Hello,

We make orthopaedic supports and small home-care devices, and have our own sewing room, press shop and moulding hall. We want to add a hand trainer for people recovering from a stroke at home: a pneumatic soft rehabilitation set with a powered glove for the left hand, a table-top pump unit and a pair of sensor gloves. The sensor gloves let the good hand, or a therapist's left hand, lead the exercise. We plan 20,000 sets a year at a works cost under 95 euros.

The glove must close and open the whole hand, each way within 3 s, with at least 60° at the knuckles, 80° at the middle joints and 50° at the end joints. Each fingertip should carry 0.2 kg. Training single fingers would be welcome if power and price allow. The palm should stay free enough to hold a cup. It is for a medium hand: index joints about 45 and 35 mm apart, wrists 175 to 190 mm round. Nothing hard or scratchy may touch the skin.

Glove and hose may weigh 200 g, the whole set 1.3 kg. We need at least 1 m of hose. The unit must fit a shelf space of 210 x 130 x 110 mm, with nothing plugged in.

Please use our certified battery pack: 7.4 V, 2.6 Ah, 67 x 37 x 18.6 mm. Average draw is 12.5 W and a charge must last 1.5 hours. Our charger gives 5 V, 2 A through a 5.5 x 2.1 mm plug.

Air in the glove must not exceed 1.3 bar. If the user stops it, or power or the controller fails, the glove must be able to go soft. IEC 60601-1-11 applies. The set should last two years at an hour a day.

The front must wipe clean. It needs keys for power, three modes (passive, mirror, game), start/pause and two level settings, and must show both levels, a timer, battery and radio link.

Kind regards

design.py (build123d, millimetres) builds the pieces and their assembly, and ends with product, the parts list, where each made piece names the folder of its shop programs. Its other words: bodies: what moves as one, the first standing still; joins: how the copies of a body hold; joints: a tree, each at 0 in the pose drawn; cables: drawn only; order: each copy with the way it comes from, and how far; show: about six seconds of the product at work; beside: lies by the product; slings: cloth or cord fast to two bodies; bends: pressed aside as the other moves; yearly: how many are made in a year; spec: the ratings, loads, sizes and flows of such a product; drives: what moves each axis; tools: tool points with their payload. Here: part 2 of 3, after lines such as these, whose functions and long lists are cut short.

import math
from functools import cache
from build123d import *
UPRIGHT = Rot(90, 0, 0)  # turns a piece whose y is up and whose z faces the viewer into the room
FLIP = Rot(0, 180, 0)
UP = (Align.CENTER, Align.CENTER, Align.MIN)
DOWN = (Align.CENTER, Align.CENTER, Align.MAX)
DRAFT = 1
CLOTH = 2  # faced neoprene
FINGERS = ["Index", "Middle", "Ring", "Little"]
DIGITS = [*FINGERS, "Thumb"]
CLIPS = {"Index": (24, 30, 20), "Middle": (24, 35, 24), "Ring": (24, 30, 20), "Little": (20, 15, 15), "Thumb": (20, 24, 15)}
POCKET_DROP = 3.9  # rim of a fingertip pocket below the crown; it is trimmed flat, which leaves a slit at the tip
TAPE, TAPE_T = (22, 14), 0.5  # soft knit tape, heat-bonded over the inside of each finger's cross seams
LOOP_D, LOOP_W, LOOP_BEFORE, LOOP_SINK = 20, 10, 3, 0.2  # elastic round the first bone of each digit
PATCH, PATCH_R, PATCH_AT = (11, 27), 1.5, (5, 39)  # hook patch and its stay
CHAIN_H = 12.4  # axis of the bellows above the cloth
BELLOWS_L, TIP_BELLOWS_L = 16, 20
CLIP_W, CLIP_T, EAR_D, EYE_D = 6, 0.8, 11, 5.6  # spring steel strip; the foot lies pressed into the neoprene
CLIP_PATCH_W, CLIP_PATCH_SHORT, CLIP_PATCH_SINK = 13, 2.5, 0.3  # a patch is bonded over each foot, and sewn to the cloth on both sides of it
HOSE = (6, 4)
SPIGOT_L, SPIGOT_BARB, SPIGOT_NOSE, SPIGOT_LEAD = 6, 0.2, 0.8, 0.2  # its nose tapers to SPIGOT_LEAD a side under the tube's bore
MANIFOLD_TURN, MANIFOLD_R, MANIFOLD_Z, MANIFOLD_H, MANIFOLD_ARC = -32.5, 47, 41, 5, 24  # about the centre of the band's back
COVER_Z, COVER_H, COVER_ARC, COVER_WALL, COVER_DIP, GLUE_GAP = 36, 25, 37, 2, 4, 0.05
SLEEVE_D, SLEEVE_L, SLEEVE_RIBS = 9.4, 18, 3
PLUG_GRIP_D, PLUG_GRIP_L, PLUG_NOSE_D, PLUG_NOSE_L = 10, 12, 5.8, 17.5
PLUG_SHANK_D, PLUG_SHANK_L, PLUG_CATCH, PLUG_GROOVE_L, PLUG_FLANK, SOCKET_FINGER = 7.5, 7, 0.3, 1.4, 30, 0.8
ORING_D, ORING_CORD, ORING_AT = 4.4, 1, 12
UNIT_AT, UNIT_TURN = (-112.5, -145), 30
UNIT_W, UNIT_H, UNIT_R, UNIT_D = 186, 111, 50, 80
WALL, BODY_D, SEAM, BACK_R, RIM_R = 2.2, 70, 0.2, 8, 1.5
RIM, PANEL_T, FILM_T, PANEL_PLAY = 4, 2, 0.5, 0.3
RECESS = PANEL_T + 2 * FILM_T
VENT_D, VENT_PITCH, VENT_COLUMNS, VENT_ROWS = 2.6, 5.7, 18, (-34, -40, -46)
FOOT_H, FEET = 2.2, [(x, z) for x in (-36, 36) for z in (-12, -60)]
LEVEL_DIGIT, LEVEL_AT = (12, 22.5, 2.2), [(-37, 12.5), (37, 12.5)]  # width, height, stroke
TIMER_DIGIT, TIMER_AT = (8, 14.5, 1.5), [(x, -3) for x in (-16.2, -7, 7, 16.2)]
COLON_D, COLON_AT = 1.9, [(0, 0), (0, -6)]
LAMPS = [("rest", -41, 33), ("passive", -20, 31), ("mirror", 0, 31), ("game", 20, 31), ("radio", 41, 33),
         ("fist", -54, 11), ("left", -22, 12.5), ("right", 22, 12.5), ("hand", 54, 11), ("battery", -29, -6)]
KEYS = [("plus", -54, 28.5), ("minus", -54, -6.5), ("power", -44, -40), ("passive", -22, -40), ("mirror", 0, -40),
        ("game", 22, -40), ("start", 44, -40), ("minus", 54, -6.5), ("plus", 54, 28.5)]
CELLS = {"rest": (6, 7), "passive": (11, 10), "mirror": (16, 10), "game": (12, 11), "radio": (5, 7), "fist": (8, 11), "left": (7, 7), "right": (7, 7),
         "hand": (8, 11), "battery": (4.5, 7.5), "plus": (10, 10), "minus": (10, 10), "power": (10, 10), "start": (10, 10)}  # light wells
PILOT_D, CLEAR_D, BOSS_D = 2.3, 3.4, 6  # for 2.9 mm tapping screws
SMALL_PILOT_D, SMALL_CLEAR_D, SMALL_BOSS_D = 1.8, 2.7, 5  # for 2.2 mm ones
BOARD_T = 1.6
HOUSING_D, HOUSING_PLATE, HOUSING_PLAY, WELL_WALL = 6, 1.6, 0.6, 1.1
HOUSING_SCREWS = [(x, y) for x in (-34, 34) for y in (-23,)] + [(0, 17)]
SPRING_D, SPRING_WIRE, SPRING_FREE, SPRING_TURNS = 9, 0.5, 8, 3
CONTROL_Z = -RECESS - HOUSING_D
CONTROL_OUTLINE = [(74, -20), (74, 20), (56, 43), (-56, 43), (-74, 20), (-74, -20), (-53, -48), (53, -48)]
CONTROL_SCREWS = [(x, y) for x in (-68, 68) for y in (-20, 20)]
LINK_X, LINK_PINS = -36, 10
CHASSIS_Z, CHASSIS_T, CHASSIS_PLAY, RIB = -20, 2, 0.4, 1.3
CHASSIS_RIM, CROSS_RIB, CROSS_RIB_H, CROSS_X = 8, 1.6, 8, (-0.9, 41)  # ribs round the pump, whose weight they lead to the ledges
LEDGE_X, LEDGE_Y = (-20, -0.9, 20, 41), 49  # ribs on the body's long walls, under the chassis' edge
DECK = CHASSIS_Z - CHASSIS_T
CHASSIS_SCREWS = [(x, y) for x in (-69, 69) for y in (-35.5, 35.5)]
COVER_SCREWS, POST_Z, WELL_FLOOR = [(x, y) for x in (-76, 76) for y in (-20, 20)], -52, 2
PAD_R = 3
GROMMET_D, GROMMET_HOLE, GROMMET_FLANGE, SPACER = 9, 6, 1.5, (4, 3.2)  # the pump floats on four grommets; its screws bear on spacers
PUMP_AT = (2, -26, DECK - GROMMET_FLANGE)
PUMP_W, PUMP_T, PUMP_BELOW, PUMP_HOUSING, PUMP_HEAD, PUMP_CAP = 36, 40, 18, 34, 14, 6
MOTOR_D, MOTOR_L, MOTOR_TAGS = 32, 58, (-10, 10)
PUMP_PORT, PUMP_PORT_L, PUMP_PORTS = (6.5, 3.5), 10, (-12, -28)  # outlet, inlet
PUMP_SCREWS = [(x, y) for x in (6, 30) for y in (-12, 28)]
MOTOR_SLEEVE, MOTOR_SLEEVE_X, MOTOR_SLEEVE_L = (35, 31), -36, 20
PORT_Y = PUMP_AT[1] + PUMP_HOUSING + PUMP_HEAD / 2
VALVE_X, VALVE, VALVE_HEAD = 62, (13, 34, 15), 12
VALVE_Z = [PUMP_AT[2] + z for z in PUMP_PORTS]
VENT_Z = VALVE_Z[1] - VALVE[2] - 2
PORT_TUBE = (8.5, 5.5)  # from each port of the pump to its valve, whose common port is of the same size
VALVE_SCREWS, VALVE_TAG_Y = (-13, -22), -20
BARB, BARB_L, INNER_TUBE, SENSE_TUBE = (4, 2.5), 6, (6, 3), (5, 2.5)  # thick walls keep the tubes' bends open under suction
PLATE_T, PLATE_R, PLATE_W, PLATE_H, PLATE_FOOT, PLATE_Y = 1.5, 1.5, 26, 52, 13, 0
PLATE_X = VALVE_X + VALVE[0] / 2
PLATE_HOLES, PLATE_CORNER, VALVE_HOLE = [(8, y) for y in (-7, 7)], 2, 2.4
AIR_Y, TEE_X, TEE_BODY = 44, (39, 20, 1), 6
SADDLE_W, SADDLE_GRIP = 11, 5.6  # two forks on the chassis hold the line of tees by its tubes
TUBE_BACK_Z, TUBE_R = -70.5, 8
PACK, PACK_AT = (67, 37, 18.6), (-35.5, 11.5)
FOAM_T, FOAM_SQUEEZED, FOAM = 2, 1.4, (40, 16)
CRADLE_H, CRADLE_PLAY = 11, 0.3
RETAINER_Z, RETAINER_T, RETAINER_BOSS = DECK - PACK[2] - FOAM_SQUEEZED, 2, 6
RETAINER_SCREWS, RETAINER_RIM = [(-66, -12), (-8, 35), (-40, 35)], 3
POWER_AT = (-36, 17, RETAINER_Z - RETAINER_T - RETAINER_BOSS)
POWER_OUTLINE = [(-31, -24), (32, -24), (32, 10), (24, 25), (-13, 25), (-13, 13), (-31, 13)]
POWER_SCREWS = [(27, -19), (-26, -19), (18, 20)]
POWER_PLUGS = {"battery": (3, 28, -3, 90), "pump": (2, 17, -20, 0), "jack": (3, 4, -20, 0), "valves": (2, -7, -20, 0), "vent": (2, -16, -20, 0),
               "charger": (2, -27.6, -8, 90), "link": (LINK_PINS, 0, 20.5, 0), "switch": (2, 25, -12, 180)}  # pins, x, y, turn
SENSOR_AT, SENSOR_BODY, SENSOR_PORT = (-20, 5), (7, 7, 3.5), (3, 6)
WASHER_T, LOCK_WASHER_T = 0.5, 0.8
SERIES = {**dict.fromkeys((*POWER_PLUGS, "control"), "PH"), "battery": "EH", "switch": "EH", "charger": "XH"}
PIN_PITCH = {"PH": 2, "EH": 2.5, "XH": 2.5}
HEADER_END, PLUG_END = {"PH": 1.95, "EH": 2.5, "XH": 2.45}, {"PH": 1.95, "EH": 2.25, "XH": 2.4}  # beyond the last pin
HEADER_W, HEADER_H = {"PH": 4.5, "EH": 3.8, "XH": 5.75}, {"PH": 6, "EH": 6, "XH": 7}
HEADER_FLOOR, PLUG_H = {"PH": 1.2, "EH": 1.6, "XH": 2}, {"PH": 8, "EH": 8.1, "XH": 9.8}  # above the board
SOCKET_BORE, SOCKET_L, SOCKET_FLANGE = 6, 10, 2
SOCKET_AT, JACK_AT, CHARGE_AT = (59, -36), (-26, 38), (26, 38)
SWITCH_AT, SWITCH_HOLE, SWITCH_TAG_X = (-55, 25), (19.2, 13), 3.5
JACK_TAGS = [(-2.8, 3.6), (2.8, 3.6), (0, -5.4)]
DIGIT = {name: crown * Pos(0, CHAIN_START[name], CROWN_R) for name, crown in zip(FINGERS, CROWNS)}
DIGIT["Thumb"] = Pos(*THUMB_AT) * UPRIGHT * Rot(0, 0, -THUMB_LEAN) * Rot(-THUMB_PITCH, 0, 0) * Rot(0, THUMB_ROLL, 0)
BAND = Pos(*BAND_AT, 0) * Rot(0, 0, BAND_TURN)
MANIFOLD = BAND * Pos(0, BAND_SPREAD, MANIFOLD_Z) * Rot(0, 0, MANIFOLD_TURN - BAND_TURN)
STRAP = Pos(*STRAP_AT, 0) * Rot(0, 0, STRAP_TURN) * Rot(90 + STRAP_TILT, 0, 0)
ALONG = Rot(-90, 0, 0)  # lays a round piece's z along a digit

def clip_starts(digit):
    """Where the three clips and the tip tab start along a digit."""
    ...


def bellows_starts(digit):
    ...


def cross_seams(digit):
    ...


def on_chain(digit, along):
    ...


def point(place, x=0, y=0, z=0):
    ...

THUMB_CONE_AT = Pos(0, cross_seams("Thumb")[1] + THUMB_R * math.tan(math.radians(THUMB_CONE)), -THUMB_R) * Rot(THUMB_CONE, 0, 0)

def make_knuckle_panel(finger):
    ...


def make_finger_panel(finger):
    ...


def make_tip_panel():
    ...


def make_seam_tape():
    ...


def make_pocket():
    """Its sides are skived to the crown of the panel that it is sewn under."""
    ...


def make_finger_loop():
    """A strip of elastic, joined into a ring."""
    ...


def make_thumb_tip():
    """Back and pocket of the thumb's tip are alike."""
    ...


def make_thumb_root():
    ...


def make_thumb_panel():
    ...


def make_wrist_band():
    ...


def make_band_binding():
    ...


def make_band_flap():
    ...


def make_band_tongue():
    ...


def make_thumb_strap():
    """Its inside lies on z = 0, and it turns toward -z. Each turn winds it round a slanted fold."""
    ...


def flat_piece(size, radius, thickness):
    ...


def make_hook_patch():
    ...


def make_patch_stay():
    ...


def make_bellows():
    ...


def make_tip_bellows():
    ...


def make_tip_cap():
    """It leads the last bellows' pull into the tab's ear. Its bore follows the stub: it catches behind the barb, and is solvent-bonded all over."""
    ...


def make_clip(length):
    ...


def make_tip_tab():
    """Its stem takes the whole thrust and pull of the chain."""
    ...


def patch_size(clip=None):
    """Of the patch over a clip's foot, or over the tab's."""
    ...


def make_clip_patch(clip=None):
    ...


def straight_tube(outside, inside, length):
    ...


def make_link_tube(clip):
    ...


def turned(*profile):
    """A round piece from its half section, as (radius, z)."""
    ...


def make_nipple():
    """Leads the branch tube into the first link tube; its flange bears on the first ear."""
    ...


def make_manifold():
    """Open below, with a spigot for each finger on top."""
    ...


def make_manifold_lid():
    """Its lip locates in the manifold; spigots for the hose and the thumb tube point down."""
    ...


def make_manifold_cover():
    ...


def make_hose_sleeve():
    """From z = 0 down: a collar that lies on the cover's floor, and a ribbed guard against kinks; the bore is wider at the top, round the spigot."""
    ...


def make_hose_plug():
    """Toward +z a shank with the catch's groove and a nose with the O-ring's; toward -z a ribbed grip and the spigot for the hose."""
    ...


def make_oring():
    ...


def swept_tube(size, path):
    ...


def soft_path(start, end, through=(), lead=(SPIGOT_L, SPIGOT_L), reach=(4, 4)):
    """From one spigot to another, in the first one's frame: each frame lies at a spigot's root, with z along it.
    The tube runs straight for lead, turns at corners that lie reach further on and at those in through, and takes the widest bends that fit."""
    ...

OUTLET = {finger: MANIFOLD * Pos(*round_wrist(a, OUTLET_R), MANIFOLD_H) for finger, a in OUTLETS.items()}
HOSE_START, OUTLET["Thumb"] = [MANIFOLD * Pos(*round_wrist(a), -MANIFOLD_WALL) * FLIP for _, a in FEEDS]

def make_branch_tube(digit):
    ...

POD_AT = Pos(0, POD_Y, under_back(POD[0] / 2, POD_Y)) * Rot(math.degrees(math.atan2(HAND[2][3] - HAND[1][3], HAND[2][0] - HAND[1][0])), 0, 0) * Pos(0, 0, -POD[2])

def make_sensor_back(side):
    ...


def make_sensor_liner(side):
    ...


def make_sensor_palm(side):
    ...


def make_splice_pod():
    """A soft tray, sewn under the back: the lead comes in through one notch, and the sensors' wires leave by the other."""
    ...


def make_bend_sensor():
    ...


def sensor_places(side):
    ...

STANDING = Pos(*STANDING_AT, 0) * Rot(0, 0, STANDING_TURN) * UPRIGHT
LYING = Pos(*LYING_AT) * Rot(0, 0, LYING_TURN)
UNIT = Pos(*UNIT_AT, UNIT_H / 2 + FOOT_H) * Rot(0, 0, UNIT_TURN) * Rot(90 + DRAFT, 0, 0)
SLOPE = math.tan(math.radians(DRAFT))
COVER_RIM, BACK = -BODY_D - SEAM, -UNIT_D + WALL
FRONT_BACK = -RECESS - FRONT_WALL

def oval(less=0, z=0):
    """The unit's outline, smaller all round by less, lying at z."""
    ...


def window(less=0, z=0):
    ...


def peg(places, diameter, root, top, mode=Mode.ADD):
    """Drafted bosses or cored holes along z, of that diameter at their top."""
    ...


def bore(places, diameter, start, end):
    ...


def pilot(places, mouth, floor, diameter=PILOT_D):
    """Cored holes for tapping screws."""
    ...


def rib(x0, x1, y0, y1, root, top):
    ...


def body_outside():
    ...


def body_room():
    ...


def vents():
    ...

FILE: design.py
def make_body():
    with BuildPart() as body:
        add(body_outside())
        add(body_room(), mode=Mode.SUBTRACT)
        extrude(oval(RIM), RECESS, dir=(0, 0, -1), taper=DRAFT, mode=Mode.SUBTRACT)
        extrude(window(), FRONT_BACK, dir=(0, 0, 1), mode=Mode.SUBTRACT)
        peg(CONTROL_SCREWS, SMALL_BOSS_D, FRONT_BACK, CONTROL_Z)
        pilot(CONTROL_SCREWS, CONTROL_Z, -RECESS, SMALL_PILOT_D)
        peg(CHASSIS_SCREWS, BOSS_D, FRONT_BACK, CHASSIS_Z)
        pilot(CHASSIS_SCREWS, CHASSIS_Z, FRONT_BACK)
        for x, y in CHASSIS_SCREWS:  # each post is tied to the wall
            add(rib(x - RIB / 2, x + RIB / 2, y + math.copysign(BOSS_D / 2 - 0.6, y), math.copysign(UNIT_H / 2 - 8.5, y), FRONT_BACK, CHASSIS_Z + 2))
        add([rib(x - CROSS_RIB / 2, x + CROSS_RIB / 2, side * LEDGE_Y, side * (UNIT_H / 2 - 1), FRONT_BACK, CHASSIS_Z) for x in LEDGE_X for side in (1, -1)])
        with Locations(*[Pos(x, UNIT_H / 2 - 2 * WALL, z) * ALONG for x, z in vents()]):
            Cylinder(VENT_D / 2, 3 * WALL, align=UP, mode=Mode.SUBTRACT)
    return body.part


def cover_outside():
    rim = -BODY_D * SLOPE
    with BuildPart() as outside:
        loft([oval(rim, COVER_RIM), oval(rim + (UNIT_D + COVER_RIM) * 2 * SLOPE, -UNIT_D)], ruled=True)
        fillet(outside.edges().group_by(Axis.Z)[0], BACK_R)
    return outside.part


def make_rear_cover():
    lip, lip_h = WALL - BODY_D * SLOPE + 0.15, 2.8
    with BuildPart() as cover:
        add(cover_outside())
        extrude(oval(lip, COVER_RIM), lip_h, dir=(0, 0, 1), taper=2 * DRAFT)
        with BuildPart(mode=Mode.SUBTRACT) as room:
            extrude(oval(lip + RIB, COVER_RIM + lip_h), COVER_RIM + lip_h - BACK, dir=(0, 0, -1), taper=DRAFT)
            fillet(room.edges().group_by(Axis.Z)[0], BACK_R - WALL)
        peg(COVER_SCREWS, BOSS_D + 3.6, BACK, POST_Z)  # screw wells
        peg(COVER_SCREWS, BOSS_D + 0.4, -UNIT_D, POST_Z - WELL_FLOOR, Mode.SUBTRACT)
        bore(COVER_SCREWS, CLEAR_D, POST_Z, POST_Z - WELL_FLOOR)
        for at, hole in ((SOCKET_AT, 10.2), (JACK_AT, 6.2), (CHARGE_AT, 8.2)):  # air socket M10, sensor jack M6, charging socket M8
            bore([at], hole, -UNIT_D, BACK)
        with Locations((*SWITCH_AT, -UNIT_D)):  # cut-out of a 21 x 15 rocker switch
            Box(*SWITCH_HOLE, WALL, align=UP, mode=Mode.SUBTRACT)
    return cover.part


def make_panel():
    with BuildPart() as panel:
        extrude(oval(RIM + PANEL_PLAY), PANEL_T)
    return panel.part


def segments(size):
    """Middle, length and turn of the strokes a to g of a digit."""
    w, h, stroke = size
    x, y = (w - stroke) / 2, (h - stroke) / 2
    return [(0, y, 2 * x, 0), (x, y / 2, y, 90), (x, -y / 2, y, 90), (0, -y, 2 * x, 0), (-x, -y / 2, y, 90), (-x, y / 2, y, 90), (0, 0, 2 * x, 0)]


def figures():
    return [(LEVEL_DIGIT, at) for at in LEVEL_AT] + [(TIMER_DIGIT, at) for at in TIMER_AT]


HAND_SHAPE = [(-1.3, -5), (1.8, -5), (3.2, -2.5), (3.2, 3.2), (2.2, 4.4), (0.6, 5), (-1.4, 4.2), (-1.7, -0.6), (-3.3, 0.7), (-3.8, -0.2)]
SYMBOLS = {  # windows in the mask, through which the lamps show
    "plus": [[(s * x, s * y) for s in (1, -1) for x, y in ((3.2, -0.5), (3.2, 0.5), (0.5, 0.5), (0.5, 3.2), (-0.5, 3.2), (-0.5, 0.5))]],
    "minus": [[(-2.8, -0.4), (2.8, -0.4), (2.8, 0.4), (-2.8, 0.4)]],
    "left": [[(-3, 0), (3, -3.2), (1.4, 0), (3, 3.2)]],
    "right": [[(3, 0), (-3, 3.2), (-1.4, 0), (-3, -3.2)]],
    "hand": [HAND_SHAPE],
    "fist": [[(-2.3, -5), (2.3, -5), (2.4, -3), (3.6, -0.5), (3.6, 2.2), (-3.6, 2.2), (-3.6, -1), (-2.3, -3)],
             *[[(x, 2.7), (x + 1.3, 2.7), (x + 1.3, 4.8), (x, 4.8)] for x in (-3.4, -1.55, 0.3, 2.15)]],
    "mirror": [[(-0.4, -4.8), (0.4, -4.8), (0.4, 4.8), (-0.4, 4.8)], *[[(s * (4.2 - 0.9 * x), 0.85 * y) for x, y in HAND_SHAPE] for s in (1, -1)]],
    "passive": [[(-5, 0), (0, -4.8), (3, -1.8), (0.4, 0.2), (2, 1.6), (-1.4, 3.6)], [(-0.4, 3.8), (1.6, 4.8), (5.2, 1), (3.6, -1.2), (3, -0.6), (3.9, 0.9), (1.5, 3.5), (0.6, 3.1)]],
    "game": [[(-5.8, 1.2), (-3.8, -4.8), (1.6, -3), (-0.4, 3)], [(0.3, 3.4), (2, -1.8), (4.4, -2.4), (5.8, 4.2), (0.8, 5.2)]],
    "start": [[(-4.2, -3), (1, 0), (-4.2, 3)], *[[(x, -2.8), (x + 0.9, -2.8), (x + 0.9, 2.8), (x, 2.8)] for x in (1.8, 3.4)]],
    "battery": [[(-1.7, y), (1.7, y), (1.7, y + 1.1), (-1.7, y + 1.1)] for y in (-3.2, -1.45, 0.3, 2.05)],
    "rest": [[(-1.3, -2.6), (1.3, -2.6), (2.6, 0.4), (-2.6, 0.4)], [(-0.8, 1), (0.2, 1), (0.8, 3), (-0.2, 3)]],
    "radio": [[(-0.2, 0.3), (2, 1.6), (-0.2, 3.1)], [(-0.2, -0.3), (-0.2, -3.1), (2, -1.6)], [(-0.8, 0), (-2.2, 1.6), (-2.2, -1.6)]],
    "power": [[(-0.5, -0.4), (0.5, -0.4), (0.5, 4.6), (-0.5, 4.6)]]}


def make_mask():
    with BuildPart() as mask:
        with BuildSketch():
            add(oval(RIM + PANEL_PLAY))
            with BuildSketch(mode=Mode.SUBTRACT):
                with Locations(*[(x, y) for name, x, y in KEYS if name == "power"]):
                    Circle(4)
                    Circle(3, mode=Mode.SUBTRACT)
                    Rectangle(3.2, 5, align=(Align.CENTER, Align.MIN), mode=Mode.SUBTRACT)
            with Locations(*COLON_AT):
                Circle(COLON_D / 2, mode=Mode.SUBTRACT)
            shapes = [[(x + u, y + v) for u, v in shape] for name, x, y in LAMPS + KEYS for shape in SYMBOLS[name]]
            for size, (x, y) in figures():
                for u, v, length, turn in segments(size):
                    a, b = length / 2 - 0.35, size[2] / 2
                    shapes.append([tuple(point(Pos(x + u, y + v) * Rot(0, 0, turn), *p))[:2] for p in ((a, 0), (a - b, b), (b - a, b), (-a, 0), (b - a, -b), (a - b, -b))])
            add([Face(Wire.make_polygon(shape)) for shape in shapes], mode=Mode.SUBTRACT)
        extrude(amount=FILM_T)
    return mask.part


def make_diffuser():
    with BuildPart() as film:
        extrude(oval(RIM + PANEL_PLAY + 0.1), FILM_T)
    return film.part


def light_wells():
    """Middle and size of the well behind each stroke and symbol."""
    wells = [(x, y, *CELLS[name]) for name, x, y in LAMPS + KEYS] + [(x, y, 2.2, 3.4) for x, y in COLON_AT]
    for size, (x, y) in figures():
        for u, v, length, turn in segments(size):
            long = length - size[2] - 1.4
            wells.append((x + u, y + v, *((size[2] + 0.2, long) if turn else (long, size[2] + 0.2))))
    return wells


def make_light_housing():
    """Its face lies on z = 0; walls reach back to the board and keep each lamp's light apart."""
    with BuildPart() as housing:
        extrude(window(HOUSING_PLAY), HOUSING_PLATE, dir=(0, 0, -1))
        timer = TIMER_AT[-1][0] - TIMER_AT[0][0] + TIMER_DIGIT[0]
        blocks = [(x, y, *CELLS[name]) for name, x, y in LAMPS + KEYS] + [(*at, *LEVEL_DIGIT[:2]) for at in LEVEL_AT] + [(0, TIMER_AT[0][1], timer, TIMER_DIGIT[1])]
        add([rib(x - w / 2 - WELL_WALL, x + w / 2 + WELL_WALL, y - h / 2 - WELL_WALL, y + h / 2 + WELL_WALL, -HOUSING_PLATE, -HOUSING_D) for x, y, w, h in blocks])
        add([rib(x - w / 2, x + w / 2, y - h / 2, y + h / 2, 0, -HOUSING_D) for x, y, w, h in light_wells()], mode=Mode.SUBTRACT)
        for size, (x, y) in figures():  # the loops of each digit are cored from behind
            w, h = size[0] / 2 - size[2] - WELL_WALL, (size[1] - 3 * size[2]) / 4 - WELL_WALL
            add([rib(x - w, x + w, y + v - h, y + v + h, -HOUSING_D, -HOUSING_PLATE) for v in ((size[1] - size[2]) / 4, (size[2] - size[1]) / 4)], mode=Mode.SUBTRACT)
        peg(HOUSING_SCREWS, SMALL_BOSS_D, -HOUSING_PLATE, -HOUSING_D)
        pilot(HOUSING_SCREWS, -HOUSING_D, 0, SMALL_PILOT_D)
    return housing.part


def make_touch_spring():
    """As fitted between board and diffuser, 2 shorter than it is free; a closed, ground turn at each end."""
    r, closed = (SPRING_D - SPRING_WIRE) / 2, SPRING_WIRE + 0.05
    rise = HOUSING_D - 2 * closed
    with BuildPart() as spring:
        with BuildLine() as coil:
            for start, height, turns in ((0, closed, 1), (closed, rise, SPRING_TURNS), (closed + rise, closed, 1)):
                Helix(height / turns, height, r, center=(0, 0, start))
        with BuildSketch(Plane(coil.line @ 0, z_dir=coil.line % 0)):
            Circle(SPRING_WIRE / 2)
        sweep(path=coil.wire(), is_frenet=True)
        Box(2 * SPRING_D, 2 * SPRING_D, HOUSING_D, align=UP, mode=Mode.INTERSECT)
    return spring.part


def bare_board(outline, holes, radius):
    with BuildPart() as board:
        with BuildSketch() as plan:
            Polygon(*outline, align=None)
            fillet(plan.vertices(), radius)
            with Locations(*holes):
                Circle(SMALL_CLEAR_D / 2, mode=Mode.SUBTRACT)
        extrude(amount=BOARD_T)
    return board.part


def make_control_board():
    return bare_board(CONTROL_OUTLINE, CONTROL_SCREWS + HOUSING_SCREWS, 3)


def make_power_board():
    return bare_board(POWER_OUTLINE, POWER_SCREWS, 2)


# ================================================================ pump unit: chassis and what it carries
PUMP = Pos(*PUMP_AT)
MOTOR_Z = PUMP_AT[2] - PUMP_T / 2
POWER = Pos(*POWER_AT) * FLIP
PLATE = Pos(PLATE_X, PLATE_Y, DECK)
TO_X = Rot(0, 90, 0)  # lays a round piece's z along x


def shifted(places, by):
    return [(x + by[0], y + by[1]) for x, y in places]


def power_screws():
    return [tuple(point(POWER, *p))[:2] for p in POWER_SCREWS]


def tee_saddles():
    return [(a + b) / 2 for a, b in zip(TEE_X, TEE_X[1:])]

def make_chassis():
    (px, py), (w, h, _) = PACK_AT, PACK
    plate_screws = shifted(PLATE_HOLES, (PLATE_X, PLATE_Y))
    edge, half = WALL + CHASSIS_Z * SLOPE + CHASSIS_PLAY, CROSS_RIB / 2
    reach = UNIT_H / 2 - edge - RIB / 2
    with BuildPart() as chassis:
        extrude(oval(edge, CHASSIS_Z), CHASSIS_T + CHASSIS_RIM, dir=(0, 0, -1), taper=DRAFT)
        extrude(oval(edge + RIB + 0.2, DECK - CHASSIS_RIM), CHASSIS_RIM, dir=(0, 0, 1), taper=DRAFT, mode=Mode.SUBTRACT)
        with BuildPart():  # cross ribs, which dip under the motor
            add([rib(x - half, x + half, -reach, reach, DECK, DECK - CROSS_RIB_H) for x in CROSS_X])
            with Locations(Pos(PUMP_AT[0], PUMP_AT[1], MOTOR_Z) * TO_X):
                Cylinder(MOTOR_D / 2 + 1, MOTOR_L, align=DOWN, mode=Mode.SUBTRACT)
        left, low, high = px - w / 2 - CRADLE_PLAY - half, py - h / 2 - CRADLE_PLAY - half, py + h / 2 + CRADLE_PLAY + half
        for x in (left, CROSS_X[0]):  # a closed cradle for the battery
            add(rib(x - half, x + half, low - half, high + half, DECK, DECK - CRADLE_H))
        for y in (low, high):
            add(rib(left, CROSS_X[0], y - half, y + half, DECK, DECK - CRADLE_H))
        for y in (py - h / 4, py + h / 4):
            add(rib(left - 6, left, y - RIB / 2, y + RIB / 2, DECK, DECK - CRADLE_H + 1))
        with BuildPart():  # forks for the line of tees
            add([rib(x - half, x + half, AIR_Y - SADDLE_W / 2, AIR_Y + SADDLE_W / 2, DECK, TEE_Z - 3) for x in tee_saddles()])
            with BuildSketch(Plane.YZ):
                with Locations((AIR_Y, TEE_Z)):
                    Circle(SADDLE_GRIP / 2)
                    Trapezoid(SADDLE_GRIP + 0.2, 4, 88.5, align=(Align.CENTER, Align.MAX))
            extrude(amount=TEE_X[0], mode=Mode.SUBTRACT)
        with BuildPart():  # saddles for the motor's sleeve
            for x in (MOTOR_SLEEVE_X + 4, MOTOR_SLEEVE_X + MOTOR_SLEEVE_L - 4):
                add(rib(x - RIB / 2, x + RIB / 2, PUMP_AT[1] - 14, PUMP_AT[1] + 14, DECK, DECK - 8))
            with Locations(Pos(0, PUMP_AT[1], MOTOR_Z) * TO_X):
                Cylinder(MOTOR_SLEEVE[0] / 2 - 0.1, UNIT_W, mode=Mode.SUBTRACT)
        for places, top in ((COVER_SCREWS, POST_Z), (RETAINER_SCREWS, RETAINER_Z)):  # hollow posts
            peg(places, BOSS_D + 0.4, DECK, top)
            peg(places, 3.2, CHASSIS_Z, top + 10, Mode.SUBTRACT)
            pilot(places, top, top + 10)
        peg(plate_screws, SMALL_BOSS_D, CHASSIS_Z, CHASSIS_Z + 4)
        pilot(plate_screws, DECK, CHASSIS_Z + 4, SMALL_PILOT_D)
        bore(CHASSIS_SCREWS, CLEAR_D, DECK, CHASSIS_Z)
        bore(shifted(PUMP_SCREWS, PUMP_AT), GROMMET_HOLE, DECK, CHASSIS_Z)
        add(rib(LINK_X - 12, LINK_X + 12, UNIT_H / 2 - 10, UNIT_H / 2 + 2, DECK - CHASSIS_RIM, CHASSIS_Z), mode=Mode.SUBTRACT)  # way for the ribbon
    return chassis.part


def retainer_plan(less=0):
    (ax, ay), (bx, by), _ = RETAINER_SCREWS
    lug = 5
    left, right, low, high = ax - lug, bx + lug, PACK_AT[1] - PACK[1] / 2, PACK_AT[1] + PACK[1] / 2
    with BuildSketch() as plan:
        Polygon((left, ay - lug), (ax + lug, ay - lug), (ax + lug, low - 1), (right, low - 1), (right, by + lug), (left + 11, by + lug), (left, high - 4), align=None)
        fillet(plan.vertices(), 2)
        if less:
            offset(amount=-less)
    return plan.sketch


def make_retainer():
    """Holds the battery down, by screws on both sides of it, and carries the power board; a tray whose underside lies on z = 0."""
    with BuildPart() as retainer:
        extrude(retainer_plan(), RETAINER_T + RETAINER_RIM, dir=(0, 0, -1), taper=DRAFT)
        extrude(Pos(0, 0, -RETAINER_T - RETAINER_RIM) * retainer_plan(RIB), RETAINER_RIM, dir=(0, 0, 1), taper=DRAFT, mode=Mode.SUBTRACT)
        peg(power_screws(), SMALL_BOSS_D, -RETAINER_T, -RETAINER_T - RETAINER_BOSS)
        pilot(power_screws(), -RETAINER_T - RETAINER_BOSS, 0, SMALL_PILOT_D)
        bore(RETAINER_SCREWS, CLEAR_D, 0, -RETAINER_T)
    return retainer.part


def make_battery():
    """Two 18650 cells side by side in a sleeve, along x."""
    with BuildPart() as pack:
        with BuildSketch(Plane.YZ):
            SlotOverall(*PACK[1:])
        extrude(amount=PACK[0] / 2, both=True)
        fillet(pack.edges().filter_by(Axis.X, reverse=True), 1.5)
    return pack.part


def make_battery_pad():
    return flat_piece(FOAM, PAD_R, FOAM_T)


def make_grommet():
    """As fitted round the chassis, whose deck lies on z = 0; the spacer lets the screw squeeze it by a tenth."""
    r, hole, bore, top = GROMMET_D / 2, GROMMET_HOLE / 2, SPACER[0] / 2, CHASSIS_T + GROMMET_FLANGE
    return turned((bore, -GROMMET_FLANGE), (r, -GROMMET_FLANGE), (r, 0), (hole, 0), (hole, CHASSIS_T), (r, CHASSIS_T), (r, top), (bore, top))


def make_spacer():
    return straight_tube(*SPACER, CHASSIS_T + 2 * GROMMET_FLANGE)


def make_motor_sleeve():
    return straight_tube(*MOTOR_SLEEVE, MOTOR_SLEEVE_L)


def pump_block(start, length):
    with BuildPart() as block:
        with BuildSketch(Plane.XZ.offset(-start)):
            with Locations((PUMP_W / 2, -PUMP_T / 2)):
                RectangleRounded(PUMP_W, PUMP_T, 2)
        extrude(amount=-length)
    return block.part


def make_pump_housing():
    """Holds the eccentric and the connecting rod; its foot lies on z = 0."""
    with BuildPart() as housing:
        add(pump_block(-PUMP_BELOW, PUMP_BELOW + PUMP_HOUSING))
        bore(PUMP_SCREWS, 3, 0, -11)
        with Locations(Pos(PUMP_W, 0, -PUMP_T / 2) * TO_X):
            Cylinder(14, 1.2)  # lid over the eccentric
    return housing.part


def make_pump_head():
    with BuildPart() as head:
        add(pump_block(PUMP_HOUSING, PUMP_HEAD + PUMP_CAP - 2))
        with Locations(*[Pos(x, PUMP_HOUSING + PUMP_HEAD + PUMP_CAP - 2, z) * ALONG for x in (5, PUMP_W - 5) for z in (-5, 5 - PUMP_T)]):
            Cylinder(2.7, 2, align=UP)
        with Locations(*[Pos(PUMP_W, PUMP_HOUSING + PUMP_HEAD / 2, z) * TO_X for z in PUMP_PORTS]):
            Cylinder(PUMP_PORT[0] / 2, PUMP_PORT_L, align=UP)
            Cylinder(PUMP_PORT[1] / 2, 2 * PUMP_PORT_L, mode=Mode.SUBTRACT)
    return head.part


def make_pump_motor():
    """Its face lies on z = 0, with the can toward -z."""
    with BuildPart() as motor:
        Cylinder(MOTOR_D / 2, MOTOR_L, align=DOWN)
        fillet(motor.edges().group_by(Axis.Z)[0], 1.2)
        with Locations((0, 0, -MOTOR_L)):
            Cylinder(5, 3, align=DOWN)
            with Locations(*[(0, y) for y in MOTOR_TAGS]):
                Box(2.8, 0.5, 4, align=DOWN)
    return motor.part


def make_valve(vent=False):
    """3/2 valve along y, with the common port toward -x at y = 0. The port at the plastic head is shut at rest, the one through the core open.
    The vent valve is its 2/2 kin, with no port at the head."""
    w, length, t = VALVE
    top = VALVE_HEAD / 2
    with BuildPart() as valve:
        with Locations((0, top - length / 2)):
            Box(w, length, t)
        with Locations(*[(0, -(length - VALVE_HEAD) / 2 - top, s * t / 2) for s in (1, -1)]):  # the coil shows between the yoke's legs
            Box(w - 2.4, length - VALVE_HEAD - 3, 2, mode=Mode.SUBTRACT)
        ports = [(Pos(0, top - length) * UPRIGHT, BARB), (Pos(-w / 2, 0) * Rot(0, -90, 0), BARB if vent else PUMP_PORT), *([] if vent else [(Pos(0, top) * ALONG, BARB)])]
        for place, (outside, inside) in ports:
            with Locations(place):
                Cylinder(outside / 2, BARB_L, align=UP)
                Cylinder(BARB[1] / 2, 2 * BARB_L - 4, align=DOWN, mode=Mode.SUBTRACT)
                Cylinder(inside / 2, BARB_L, align=UP, mode=Mode.SUBTRACT)
        with Locations(*[Pos(w / 2, y) * TO_X for y in VALVE_SCREWS]):
            Cylinder(1, 4, align=DOWN, mode=Mode.SUBTRACT)
        with Locations(*[(-w / 2, VALVE_TAG_Y, z) for z in (-3, 3)]):
            Box(6, 1.5, 0.4)
    return valve.part


def valve_holes():
    return [(PORT_Y + y - PLATE_Y, z - DECK) for y in VALVE_SCREWS for z in (*VALVE_Z, VENT_Z)]


def make_valve_plate():
    """An angle: the foot lies on z = 0 toward +x, the upright on x = 0 toward -z."""
    with BuildPart() as plate:
        with BuildSketch(Plane.XZ) as section:
            Polygon((0, 0), (PLATE_FOOT, 0), (PLATE_FOOT, -PLATE_T), (PLATE_T, -PLATE_T), (PLATE_T, -PLATE_H), (0, -PLATE_H), align=None)
            fillet(section.vertices().sort_by_distance((PLATE_T, -PLATE_T, 0))[0], PLATE_R)
            fillet(section.vertices().sort_by_distance((0, 0, 0))[0], PLATE_R + PLATE_T)
        extrude(amount=PLATE_W / 2, both=True)
        fillet(plate.edges().filter_by(Axis.X).group_by(Axis.Z)[0] + plate.edges().filter_by(Axis.Z).group_by(Axis.X)[-1], PLATE_CORNER)
        bore(PLATE_HOLES, SMALL_CLEAR_D, 0, -PLATE_T)
        with Locations(*[Pos(0, y, z) * TO_X for y, z in valve_holes()]):
            Cylinder(VALVE_HOLE / 2, PLATE_T, align=UP, mode=Mode.SUBTRACT)
    return plate.part


def tee(far):
    """Its run lies along x and its branch toward -z; far is the barb toward -x."""
    with BuildPart() as fitting:
        Box(TEE_BODY, TEE_BODY, TEE_BODY)
        chamfer(fitting.edges().filter_by(Axis.X), 0.8)
        arms = ((TO_X, BARB), (FLIP, BARB), (Rot(0, -90, 0), far))
        for turn, (outside, inside) in arms:
            with Locations(turn * Pos(0, 0, TEE_BODY / 2)):
                Cylinder(outside / 2, BARB_L, align=UP)
            with Locations(turn):
                Cylinder(inside / 2, TEE_BODY / 2 + BARB_L, align=UP, mode=Mode.SUBTRACT)
        Box(*[BARB[1] + 0.3] * 3, mode=Mode.SUBTRACT)
    return fitting.part


def make_tee():
    return tee(BARB)


def make_reducing_tee():
    return tee((SENSOR_PORT[0], 1.5))


def make_relief_valve():
    return turned((BARB[1] / 2, BARB_L), (BARB[0] / 2, BARB_L), (BARB[0] / 2, 0), (5, 0), (5, -7), (4, -7), (4, -10), (1, -10), (1, -8), (0, -8), (0, -3), (BARB[1] / 2, -3))


def make_silencer():
    """A felt-filled rubber cap, stretched over a valve's port."""
    return turned((BARB[0] / 2 - 0.3, 0), (3.4, 0), (4, 3), (4, 11), (1.5, 11), (1.5, BARB_L + 0.5), (BARB[0] / 2 - 0.3, BARB_L + 0.5))


def make_port_tube():
    return straight_tube(*PORT_TUBE, VALVE_X - VALVE[0] / 2 - PUMP_AT[0] - PUMP_W - 1)


TEE_Z, ARM = VALVE_Z[0], TEE_BODY / 2
VALVE_TOP, VALVE_BOTTOM = PORT_Y + VALVE_HEAD / 2, PORT_Y + VALVE_HEAD / 2 - VALVE[1]
RELIEF_Z = TEE_Z - ARM - 2 * BARB_L - 1
SENSOR_TOP = point(POWER, *SENSOR_AT, BOARD_T + SENSOR_BODY[2])
LOOP_X, LOOP_Z = SOCKET_AT[0] - 2 * TUBE_R, TUBE_BACK_Z + 2 * TUBE_R + 1
VENT_TEE = Pos(TEE_X[0], PORT_Y, VENT_Z) * Rot(0, -90, 0) * Rot(0, 0, 90)
AIR_TUBES = {  # size, bend radius, corners
    "Pressure tube": (INNER_TUBE, TUBE_R + 1, [(VALVE_X, VALVE_TOP, TEE_Z), (VALVE_X, AIR_Y, TEE_Z), (TEE_X[0] + ARM, AIR_Y, TEE_Z)]),
    "Suction tube": (INNER_TUBE, TUBE_R, [(VALVE_X, VALVE_BOTTOM, VALVE_Z[1]), (VALVE_X, VALVE_BOTTOM - 14.5, VALVE_Z[1]), (TEE_X[0], VALVE_BOTTOM - 14.5, VENT_Z),
                                          (TEE_X[0], PORT_Y - ARM, VENT_Z)]),
    "Return tube": (INNER_TUBE, TUBE_R, [(TEE_X[0], PORT_Y + ARM, VENT_Z), (TEE_X[0], AIR_Y, VENT_Z), (TEE_X[0], AIR_Y, TEE_Z - ARM)]),
    # The long way round lets the rear cover be lifted 80 mm, so that its barb is in sight when the tube is pushed on.
    "Socket tube": (INNER_TUBE, TUBE_R, [(TEE_X[2], AIR_Y, TEE_Z - ARM), (TEE_X[2], AIR_Y, TUBE_BACK_Z), (TEE_X[1], SOCKET_AT[1] - 3, TUBE_BACK_Z),
                                         (LOOP_X, SOCKET_AT[1] - 3, TUBE_BACK_Z), (LOOP_X, SOCKET_AT[1] - 3, LOOP_Z), (*SOCKET_AT, LOOP_Z), (*SOCKET_AT, SOCKET_L - UNIT_D)]),
    "Relief tube": (INNER_TUBE, 0, [(TEE_X[1], AIR_Y, TEE_Z - ARM), (TEE_X[1], AIR_Y, RELIEF_Z)]),
    "Tee tube": (INNER_TUBE, 0, [(TEE_X[0] - ARM, AIR_Y, TEE_Z), (TEE_X[1] + ARM, AIR_Y, TEE_Z)]),
    "Sensor tube": (SENSE_TUBE, 7, [(TEE_X[2] - ARM, AIR_Y, TEE_Z), (SENSOR_TOP.X, AIR_Y, TEE_Z), (SENSOR_TOP.X, AIR_Y, TUBE_BACK_Z + 1),
                                    (SENSOR_TOP.X, SENSOR_TOP.Y, TUBE_BACK_Z + 1), tuple(SENSOR_TOP)])}


def make_air_tube(name):
    size, radius, corners = AIR_TUBES[name]
    corners = [Vector(p) - Vector(corners[0]) for p in corners]
    with BuildLine() as path:
        FilletPolyline(*corners, radius=radius) if radius else Line(*corners)
    return swept_tube(size, path.wire())


def make_air_socket():
    """Its flange lies on z = 0; its M10 x 1 neck points to +z, and four fingers with a bead to -z."""
    mouth, inside, bore = -SOCKET_FLANGE - PLUG_SHANK_L, PLUG_SHANK_D / 2 + 0.1, SOCKET_BORE / 2
    bead, bead_end = PLUG_SHANK_D / 2 - PLUG_CATCH, mouth + PLUG_GROOVE_L
    with BuildPart() as socket:
        add(turned((inside, mouth), (inside + SOCKET_FINGER, mouth), (inside + SOCKET_FINGER, -SOCKET_FLANGE), (6.5, -SOCKET_FLANGE), (6.5, 0), (5, 0), (5, SOCKET_L), (BARB[0] / 2, SOCKET_L),
                   (BARB[0] / 2, SOCKET_L + BARB_L), (BARB[1] / 2, SOCKET_L + BARB_L), (BARB[1] / 2, SOCKET_L - 0.8), (bore, SOCKET_L - 0.8), (bore, 0),
                   (inside, -SOCKET_FLANGE), (inside, bead_end + (inside - bead) / math.tan(math.radians(PLUG_FLANK))), (bead, bead_end), (bead, mouth + 0.9)))
        with Locations((0, 0, mouth)):
            for turn in (45, 135):
                Box(4 * inside, 1, PLUG_SHANK_L, rotation=(0, 0, turn), align=UP, mode=Mode.SUBTRACT)
    return socket.part


def nut(flats, hole, height):
    with BuildPart() as part:
        with BuildSketch():
            RegularPolygon(flats / 2, 6, major_radius=False)
            Circle(hole / 2, mode=Mode.SUBTRACT)
        extrude(amount=height)
    return part.part


def make_air_socket_nut():
    return nut(13, 10, 2.5)


def make_charge_socket():
    """DC socket 5.5 x 2.1 with an M8 neck."""
    return turned((0, 0), (1, 0), (1, -8), (2.85, -8), (2.85, 2), (4.5, 2), (5, 1), (5, 0), (4, 0), (4, -8), (3.25, -9), (3.25, -13), (0, -13))


def make_switch():
    """Snap-in rocker switch 21 x 15: its bezel lies on z = 0, its body and tags below."""
    with BuildPart() as switch:
        Box(SWITCH_HOLE[0] - 0.2, SWITCH_HOLE[1] - 0.3, 11, align=DOWN)
        Box(21, 15, 2, align=UP)
        with BuildSketch(Plane.XZ):
            Polygon((-8.3, 2), (8.3, 2), (8.3, 5), (0, 3.1), (-8.3, 3.1), align=None)
        extrude(amount=5, both=True)
        with Locations(*[(x, 0, -11) for x in (-SWITCH_TAG_X, SWITCH_TAG_X)]):
            Box(0.8, 4.8, 6.1, align=DOWN)
    return switch.part


def make_charge_nut():
    return nut(11, 8, 2)


def make_jack():
    """3.5 mm stereo socket: its body lies below z = 0, its M6 neck above."""
    with BuildPart() as jack:
        with Locations((0, -0.75)):
            Box(9, 10.5, 10, align=DOWN)
        Cylinder(3, 4.5, align=UP)
        bore([(0, 0)], 3.5, 4.5, -9.6)
        with Locations(*[(x, y, -10) for x, y in JACK_TAGS]):
            Box(1.2, 0.3, 3.5, align=DOWN)
    return jack.part


def make_jack_nut():
    return nut(8, 6, 1.8)


def make_lead_plug():
    """3.5 mm stereo plug: its pin points to -z."""
    return turned((0, -14), (1.1, -14), (1.77, -12.5), (1.77, 0), (3.5, 0), (3.5, 12), (2.2, 20), (0, 20))


def make_pressure_sensor():
    with BuildPart() as sensor:
        Box(*SENSOR_BODY, align=UP)
        Cylinder(SENSOR_PORT[0] / 2, SENSOR_BODY[2] + SENSOR_PORT[1], align=UP)
        bore([(0, 0)], 1.2, 1.5, SENSOR_BODY[2] + SENSOR_PORT[1])
    return sensor.part


def make_header(pins, series="PH"):
    """JST socket, open toward +z, with a slot for its plug's key."""
    wide, deep, high = PIN_PITCH[series] * (pins - 1) + 2 * HEADER_END[series], HEADER_W[series], HEADER_H[series]
    with BuildPart() as header:
        Box(wide, deep, high, align=UP)
        with Locations((0, 0, HEADER_FLOOR[series])):
            Box(wide - 1, deep - 1, high, align=UP, mode=Mode.SUBTRACT)
            with Locations((0, 0.25 - deep / 2)):
                Box(wide - 4.2, 1, high, align=UP, mode=Mode.SUBTRACT)
    return header.part


def make_plug(pins, series="PH"):
    row = PIN_PITCH[series] * (pins - 1)
    wide, deep, high = row + 2 * HEADER_END[series], HEADER_W[series], PLUG_H[series] - HEADER_FLOOR[series]
    with BuildPart() as plug:
        with Locations((0, 0, HEADER_FLOOR[series])):
            Box(wide - 0.96, deep - 1.02, high, align=UP)
            with Locations((0, 0.55 - deep / 2)):
                Box(wide - 4.4, 1, high, align=UP)
        with Locations((0, 0, PLUG_H[series])):
            Box(row + 2 * PLUG_END[series], deep, 1, align=DOWN)
    return plug.part


def screw(d, length, head, high, point_l):
    """Pan head with a cross recess."""
    with BuildPart() as part:
        add(turned((0, -length), (0.1 * d if point_l > 1 else d / 2 - point_l, -length), (d / 2, point_l - length), (d / 2, 0), (head / 2, 0), (head / 2, 0.5 * high), (0.32 * head, high), (0, high)))
        with Locations((0, 0, high)):
            Box(0.5 * head, 0.12 * head, high, mode=Mode.SUBTRACT)
            Box(0.12 * head, 0.5 * head, high, mode=Mode.SUBTRACT)
    return part.part


def make_board_screw():
    return screw(2.2, 6.5, 4.2, 1.8, 1.8)


def make_case_screw():
    return screw(2.9, 9.5, 5.5, 2.4, 2.3)


def make_pump_screw():
    """Button head with a hexagon socket."""
    with BuildPart() as part:
        add(turned((0, -12), (1.15, -12), (1.5, -11.65), (1.5, 0), (2.85, 0), (2.85, 0.25), (2.6, 0.65), (1.2, 1.65), (0, 1.65)))
        with BuildSketch(Plane.XY.offset(1.65)):
            RegularPolygon(1, 6, major_radius=False)
        extrude(amount=-1.1, mode=Mode.SUBTRACT)
    return part.part


def make_valve_screw():
    return screw(2, 5, 4, 1.6, 0.25)


def make_washer():
    return straight_tube(7, 3.2, WASHER_T)


def make_lock_washer():
    """DIN 127 B, pressed flat."""
    with BuildPart() as washer:
        add(straight_tube(6.2, 3.6, LOCK_WASHER_T))
        with Locations(Pos(3.1, 0, LOCK_WASHER_T / 2) * Rot(30, 0, 0)):
            Box(3.1, 0.25, 4 * LOCK_WASHER_T, mode=Mode.SUBTRACT)
    return washer.part


def make_wave_washer():
    return straight_tube(5, 2.2, WASHER_T)


def make_foot():
    return turned((0, -FOOT_H), (3.35, -FOOT_H), (4, 0), (0, 0))


# ================================================================ hose
HOSE_PLUG = UNIT * Pos(*SOCKET_AT, -UNIT_D - SOCKET_FLANGE - PLUG_SHANK_L)
FLOOR = Pos(*UNIT_AT, 0) * Rot(0, 0, UNIT_TURN)  # on the floor under the unit's front: x along it, y to the back
COIL_AT, COIL_R = (34, 178), 50  # the slack lies behind the unit


def hose_path():
    low = HOSE[0] / 2 + 0.1
    coil = [(COIL_AT[0] + COIL_R * x, COIL_AT[1] + COIL_R * y, low + 1.9 * max(k - 1, 0)) for k, (x, y) in enumerate([(1, -1), (1, 1), (-1, 1), (-1, -1)] * 3)]
    turns = [(78, 28, low), *coil[1:-1], *[(x, COIL_AT[1] - 14, 26) for x in (COIL_AT[0] - COIL_R, SOCKET_AT[0])]]
    through = [(-25, -76, low), *[tuple(point(FLOOR, *p)) for p in turns]]
    return soft_path(HOSE_START, HOSE_PLUG * Pos(0, 0, -PLUG_GRIP_L) * FLIP, through, (SLEEVE_L + 1, SPIGOT_L), (17.4, 18))


def make_hose():
    return swept_tube(HOSE, hose_path())


# ================================================================ places
REAR = Rot(180, 0, 0)  # a screw that is driven from behind the unit
LINKS = [(digit, k) for digit in DIGITS for k in range(3)]
RIGHT, LEFT = 1, -1
GLOVES = [(STANDING, RIGHT), (LYING, LEFT)]
LINK_HEADER = Pos(LINK_X, CONTROL_OUTLINE[2][1] - 7, CONTROL_Z - BOARD_T - 2.25) * ALONG
HEADERS = {**{name: (pins, POWER * Pos(x, y, BOARD_T) * Rot(0, 0, turn)) for name, (pins, x, y, turn) in POWER_PLUGS.items()}, "control": (LINK_PINS, LINK_HEADER)}
HEADER_KINDS = {name: f"{pins}" if SERIES[name] == "PH" else f"{SERIES[name]} {pins}" for name, (pins, _) in HEADERS.items()}
VALVES = [Pos(VALVE_X, PORT_Y, z) for z in VALVE_Z]
VENT = Pos(VALVE_X, PORT_Y, VENT_Z)
JACK = Pos(*JACK_AT, BACK) * FLIP
CHARGE = Pos(*CHARGE_AT, -UNIT_D) * FLIP
SWITCH = Pos(*SWITCH_AT, -UNIT_D) * FLIP
POCKET_AT = Pos(0, 0, -POCKET_DROP) * FLIP
LOOSE_PLUG = LYING * Pos(46, 22, 3.5 - LYING.position.Z) * UPRIGHT


def clips(size):
    return [DIGIT[digit] * Pos(0, clip_starts(digit)[k], 0) for digit, k in LINKS if CLIPS[digit][k] == size]


def tabs():
    return [DIGIT[digit] * Pos(0, clip_starts(digit)[3], 0) for digit in DIGITS]


def sunk(places):
    return [place * Pos(0, 0, -CLIP_T) for place in places]


def patches(places, size=None):
    return [place * Pos(0, CLIP_PATCH_SHORT + patch_size(size)[1] / 2, -CLIP_PATCH_SINK) for place in places]


def link_tubes(size):
    return [place * Pos(0, CLIP_T, CHAIN_H) * ALONG for place in clips(size)]


def loop_panel(digit):
    """A finger's loop lies under its first cross seam, the thumb's under its second."""
    return int(digit == "Thumb")


def loops():
    return [DIGIT[d] * Pos(0, cross_seams(d)[loop_panel(d)] - LOOP_BEFORE, LOOP_SINK - CLOTH - TAPE_T * (d in FINGERS) - LOOP_D / 2) * ALONG for d in DIGITS]


def tapes():
    return [DIGIT[finger] * Pos(0, seam, -CLOTH) for finger in FINGERS for seam in cross_seams(finger)]


def tips():
    return [DIGIT[finger] * Pos(0, cross_seams(finger)[1], 0) for finger in FINGERS]


def sockets(pins, series):
    return [name for name, (count, _) in HEADERS.items() if (count, SERIES[name]) == (pins, series)]


def headers(pins, series="PH"):
    return [UNIT * HEADERS[name][1] for name in sockets(pins, series)]


def behind(places, z):
    return [UNIT * Pos(x, y, z) * REAR for x, y in places]


def at_pump_screws(z):
    return [UNIT * Pos(x, y, z) for x, y in shifted(PUMP_SCREWS, PUMP_AT)]


def tube_at(name):
    return UNIT * Pos(*AIR_TUBES[name][2][0])


def copies(piece, places):
    return [place * piece for place in places]


if __name__ == "__main__":
    assembly = Compound(children=[
        UNIT * make_body(),  # Body-1
        UNIT * make_rear_cover(),  # Rear cover-1
        UNIT * Pos(0, 0, -PANEL_T) * make_panel(),  # Panel-1
        UNIT * Pos(0, 0, -PANEL_T - FILM_T) * make_mask(),  # Mask-1
        UNIT * Pos(0, 0, -RECESS) * make_diffuser(),  # Diffuser-1
        UNIT * Pos(0, 0, -RECESS) * make_light_housing(),  # Light housing-1
        UNIT * Pos(0, 0, CONTROL_Z - BOARD_T) * make_control_board(),  # Control board-1
        *copies(make_touch_spring(), [UNIT * Pos(x, y, CONTROL_Z) for _, x, y in KEYS]),  # Touch spring
        UNIT * make_chassis(),  # Chassis-1
        *copies(make_grommet(), at_pump_screws(DECK)),  # Grommet
        *copies(make_spacer(), at_pump_screws(PUMP_AT[2])),  # Spacer
        UNIT * PUMP * make_pump_housing(),  # Pump housing-1
        UNIT * PUMP * make_pump_head(),  # Pump head-1
        UNIT * PUMP * Pos(0, 0, -PUMP_T / 2) * TO_X * make_pump_motor(),  # Pump motor-1
        UNIT * Pos(MOTOR_SLEEVE_X, PUMP_AT[1], MOTOR_Z) * TO_X * make_motor_sleeve(),  # Motor sleeve-1
        UNIT * PLATE * make_valve_plate(),  # Valve plate-1
        *copies(make_valve(), [UNIT * place for place in VALVES]),  # Solenoid valve
        UNIT * VENT * make_valve(vent=True),  # Vent valve-1
        *copies(make_silencer(), [UNIT * Pos(VALVE_X, VALVE_BOTTOM - 0.2, VALVE_Z[0]) * UPRIGHT, UNIT * Pos(VALVE_X, VALVE_TOP + 0.2, VALVE_Z[1]) * ALONG]),  # Silencer
        *copies(make_port_tube(), [UNIT * Pos(PUMP_AT[0] + PUMP_W + 1, PORT_Y, z) * TO_X for z in VALVE_Z]),  # Port tube
        *copies(make_tee(), [*(UNIT * Pos(x, AIR_Y, TEE_Z) for x in TEE_X[:2]), UNIT * VENT_TEE]),  # Tee
        UNIT * Pos(TEE_X[2], AIR_Y, TEE_Z) * make_reducing_tee(),  # Reducing tee-1
        UNIT * Pos(TEE_X[1], AIR_Y, RELIEF_Z) * make_relief_valve(),  # Relief valve-1
        tube_at("Pressure tube") * make_air_tube("Pressure tube"),  # Pressure tube-1
        tube_at("Suction tube") * make_air_tube("Suction tube"),  # Suction tube-1
        tube_at("Return tube") * make_air_tube("Return tube"),  # Return tube-1
        tube_at("Socket tube") * make_air_tube("Socket tube"),  # Socket tube-1
        tube_at("Relief tube") * make_air_tube("Relief tube"),  # Relief tube-1
        tube_at("Sensor tube") * make_air_tube("Sensor tube"),  # Sensor tube-1
        *copies(make_air_tube("Tee tube"), [*(tube_at("Tee tube") * Pos(x - TEE_X[0], 0, 0) for x in TEE_X[:2]), UNIT * VENT * Pos(-VALVE[0] / 2 - 0.5)]),  # Tee tube
        UNIT * Pos(*PACK_AT, DECK - PACK[2] / 2) * make_battery(),  # Battery-1
        UNIT * Pos(*PACK_AT, RETAINER_Z) * make_battery_pad(),  # Battery pad-1
        UNIT * Pos(0, 0, RETAINER_Z) * make_retainer(),  # Battery retainer-1
        UNIT * POWER * make_power_board(),  # Power board-1
        UNIT * POWER * Pos(*SENSOR_AT, BOARD_T) * make_pressure_sensor(),  # Pressure sensor-1
        *copies(make_header(2), headers(2)),  # Header 2
        *copies(make_header(3), headers(3)),  # Header 3
        *copies(make_header(LINK_PINS), headers(LINK_PINS)),  # Header 10
        *copies(make_header(2, "EH"), headers(2, "EH")),  # Header EH 2
        *copies(make_header(3, "EH"), headers(3, "EH")),  # Header EH 3
        *copies(make_header(2, "XH"), headers(2, "XH")),  # Header XH 2
        *copies(make_plug(2), headers(2)),  # Plug 2
        *copies(make_plug(3), headers(3)),  # Plug 3
        *copies(make_plug(LINK_PINS), headers(LINK_PINS)),  # Plug 10
        *copies(make_plug(2, "EH"), headers(2, "EH")),  # Plug EH 2
        *copies(make_plug(3, "EH"), headers(3, "EH")),  # Plug EH 3
        *copies(make_plug(2, "XH"), headers(2, "XH")),  # Plug XH 2
        UNIT * Pos(*SOCKET_AT, -UNIT_D) * make_air_socket(),  # Air socket-1

        UNIT * Pos(*SOCKET_AT, BACK) * make_air_socket_nut(),  # Air socket nut-1
        UNIT * CHARGE * make_charge_socket(),  # Charging socket-1
        UNIT * Pos(*CHARGE_AT, BACK) * make_charge_nut(),  # Charging socket nut-1
        UNIT * SWITCH * make_switch(),  # Power switch-1
        UNIT * JACK * make_jack(),  # Sensor jack-1
        UNIT * JACK * Pos(0, 0, WALL) * make_jack_nut(),  # Sensor jack nut-1
        *copies(make_board_screw(), behind(HOUSING_SCREWS + CONTROL_SCREWS, CONTROL_Z - BOARD_T)),  # Board screw
        *copies(make_board_screw(), behind(power_screws(), POWER_AT[2] - BOARD_T) + behind(shifted(PLATE_HOLES, (PLATE_X, PLATE_Y)), DECK - PLATE_T)),  # Board screw
        *copies(make_case_screw(), behind(RETAINER_SCREWS, RETAINER_Z - RETAINER_T) + behind(CHASSIS_SCREWS, DECK) + behind(COVER_SCREWS, POST_Z - WELL_FLOOR)),  # Case screw
        *copies(make_washer(), at_pump_screws(CHASSIS_Z + GROMMET_FLANGE)),  # Washer
        *copies(make_lock_washer(), at_pump_screws(CHASSIS_Z + GROMMET_FLANGE + WASHER_T)),  # Lock washer
        *copies(make_pump_screw(), at_pump_screws(CHASSIS_Z + GROMMET_FLANGE + WASHER_T + LOCK_WASHER_T)),  # Pump screw
        *copies(make_wave_washer(), [UNIT * PLATE * Pos(PLATE_T, y, z) * TO_X for y, z in valve_holes()]),  # Wave washer
        *copies(make_valve_screw(), [UNIT * PLATE * Pos(PLATE_T + WASHER_T, y, z) * TO_X for y, z in valve_holes()]),  # Valve screw
        *copies(make_foot(), [UNIT * Pos(x, z * SLOPE - UNIT_H / 2, z) * Rot(-90 - DRAFT, 0, 0) for x, z in FEET]),  # Foot

        BAND * make_wrist_band(),  # Wrist band-1
        BAND * make_band_binding(),  # Band binding-1
        BAND * make_band_flap(),  # Band flap-1
        BAND * make_band_tongue(),  # Band tongue-1
        DIGIT["Index"] * make_knuckle_panel("Index"),  # Index knuckle panel-1
        DIGIT["Middle"] * make_knuckle_panel("Middle"),  # Middle knuckle panel-1
        DIGIT["Ring"] * make_knuckle_panel("Ring"),  # Ring knuckle panel-1
        DIGIT["Little"] * make_knuckle_panel("Little"),  # Little knuckle panel-1
        DIGIT["Index"] * make_finger_panel("Index"),  # Index finger panel-1
        DIGIT["Middle"] * make_finger_panel("Middle"),  # Middle finger panel-1
        DIGIT["Ring"] * make_finger_panel("Ring"),  # Ring finger panel-1
        DIGIT["Little"] * make_finger_panel("Little"),  # Little finger panel-1
        *copies(make_tip_panel(), tips()),  # Fingertip panel
        *copies(make_seam_tape(), tapes()),  # Seam tape
        *copies(make_pocket(), [place * POCKET_AT for place in tips()]),  # Fingertip pocket
        DIGIT["Thumb"] * make_thumb_root(),  # Thumb root panel-1
        DIGIT["Thumb"] * make_thumb_panel(),  # Thumb panel-1
        *copies(make_thumb_tip(), [DIGIT["Thumb"] * THUMB_CONE_AT * turn for turn in (Pos(), FLIP)]),  # Thumb tip
        *copies(make_finger_loop(), loops()),  # Finger loop
        STRAP * make_thumb_strap(),  # Thumb strap-1
        STRAP * Pos(*PATCH_AT, -CLOTH) * make_hook_patch(),  # Hook patch-1
        STRAP * Pos(*PATCH_AT, CLOTH) * make_patch_stay(),  # Patch stay-1
        *copies(make_bellows(), [on_chain(d, bellows_starts(d)[k] + BELLOWS_L / 2) for d, k in LINKS if k < 2]),  # Bellows
        *copies(make_tip_bellows(), [on_chain(d, bellows_starts(d)[2] + TIP_BELLOWS_L / 2) for d in DIGITS]),  # Tip bellows
        *copies(make_clip(15), sunk(clips(15))),  # Clip 15
        *copies(make_clip(20), sunk(clips(20))),  # Clip 20
        *copies(make_clip(24), sunk(clips(24))),  # Clip 24
        *copies(make_clip(30), sunk(clips(30))),  # Clip 30
        *copies(make_clip(35), sunk(clips(35))),  # Clip 35
        *copies(make_clip_patch(15), patches(clips(15), 15)),  # Clip patch 15
        *copies(make_clip_patch(20), patches(clips(20), 20)),  # Clip patch 20
        *copies(make_clip_patch(24), patches(clips(24), 24)),  # Clip patch 24
        *copies(make_clip_patch(30), patches(clips(30), 30)),  # Clip patch 30
        *copies(make_clip_patch(35), patches(clips(35), 35)),  # Clip patch 35
        *copies(make_link_tube(15), link_tubes(15)),  # Link tube 15
        *copies(make_link_tube(20), link_tubes(20)),  # Link tube 20
        *copies(make_link_tube(24), link_tubes(24)),  # Link tube 24
        *copies(make_link_tube(30), link_tubes(30)),  # Link tube 30
        *copies(make_link_tube(35), link_tubes(35)),  # Link tube 35
        *copies(make_tip_tab(), sunk(tabs())),  # Fingertip tab
        *copies(make_clip_patch(), patches(tabs())),  # Tab patch
        *copies(make_tip_cap(), [on_chain(d, clip_starts(d)[3] + CLIP_T) for d in DIGITS]),  # Tip cap
        *copies(make_nipple(), [on_chain(d, 0) for d in DIGITS]),  # Nipple
        MANIFOLD * make_manifold(),  # Manifold-1
        MANIFOLD * make_manifold_lid(),  # Manifold lid-1
        MANIFOLD * Pos(0, 0, COVER_Z - MANIFOLD_Z) * make_manifold_cover(),  # Manifold cover-1
        OUTLET["Index"] * make_branch_tube("Index"),  # Index tube-1
        OUTLET["Middle"] * make_branch_tube("Middle"),  # Middle tube-1
        OUTLET["Ring"] * make_branch_tube("Ring"),  # Ring tube-1
        OUTLET["Little"] * make_branch_tube("Little"),  # Little tube-1
        OUTLET["Thumb"] * make_branch_tube("Thumb"),  # Thumb tube-1
        HOSE_START * make_hose(),  # Hose-1
        HOSE_START * FLIP * make_hose_sleeve(),  # Hose sleeve-1
        HOSE_PLUG * make_hose_plug(),  # Hose plug-1
        HOSE_PLUG * Pos(0, 0, ORING_AT) * make_oring(),  # O-ring-1

        STANDING * make_sensor_back(RIGHT),  # Right sensor glove back-1
        STANDING * make_sensor_liner(RIGHT),  # Right sensor glove liner-1
        STANDING * FLIP * make_sensor_palm(RIGHT),  # Right sensor glove palm-1
        LYING * make_sensor_back(LEFT),  # Left sensor glove back-1
        LYING * make_sensor_liner(LEFT),  # Left sensor glove liner-1
        LYING * FLIP * make_sensor_palm(LEFT),  # Left sensor glove palm-1
        *copies(make_bend_sensor(), [at * place for at, side in GLOVES for place in sensor_places(side)]),  # Bend sensor
        *copies(make_splice_pod(), [at * POD_AT for at, _ in GLOVES]),  # Splice pod
        *copies(make_lead_plug(), [UNIT * JACK * Pos(0, 0, 4.5), LOOSE_PLUG]),  # Lead plug
    ])


# ================================================================ product
def folder(name):
    return name.lower().replace(" ", "_")


def made(material, finish, *names, **more):
    return {name: {"folder": folder(name), "material": material, "finish": finish, **more} for name in names}


def sold(name, material, finish, grams=None, **more):
    return {"bought": name, "material": material, "finish": finish, **({"grams": grams} if grams else {}), **more}
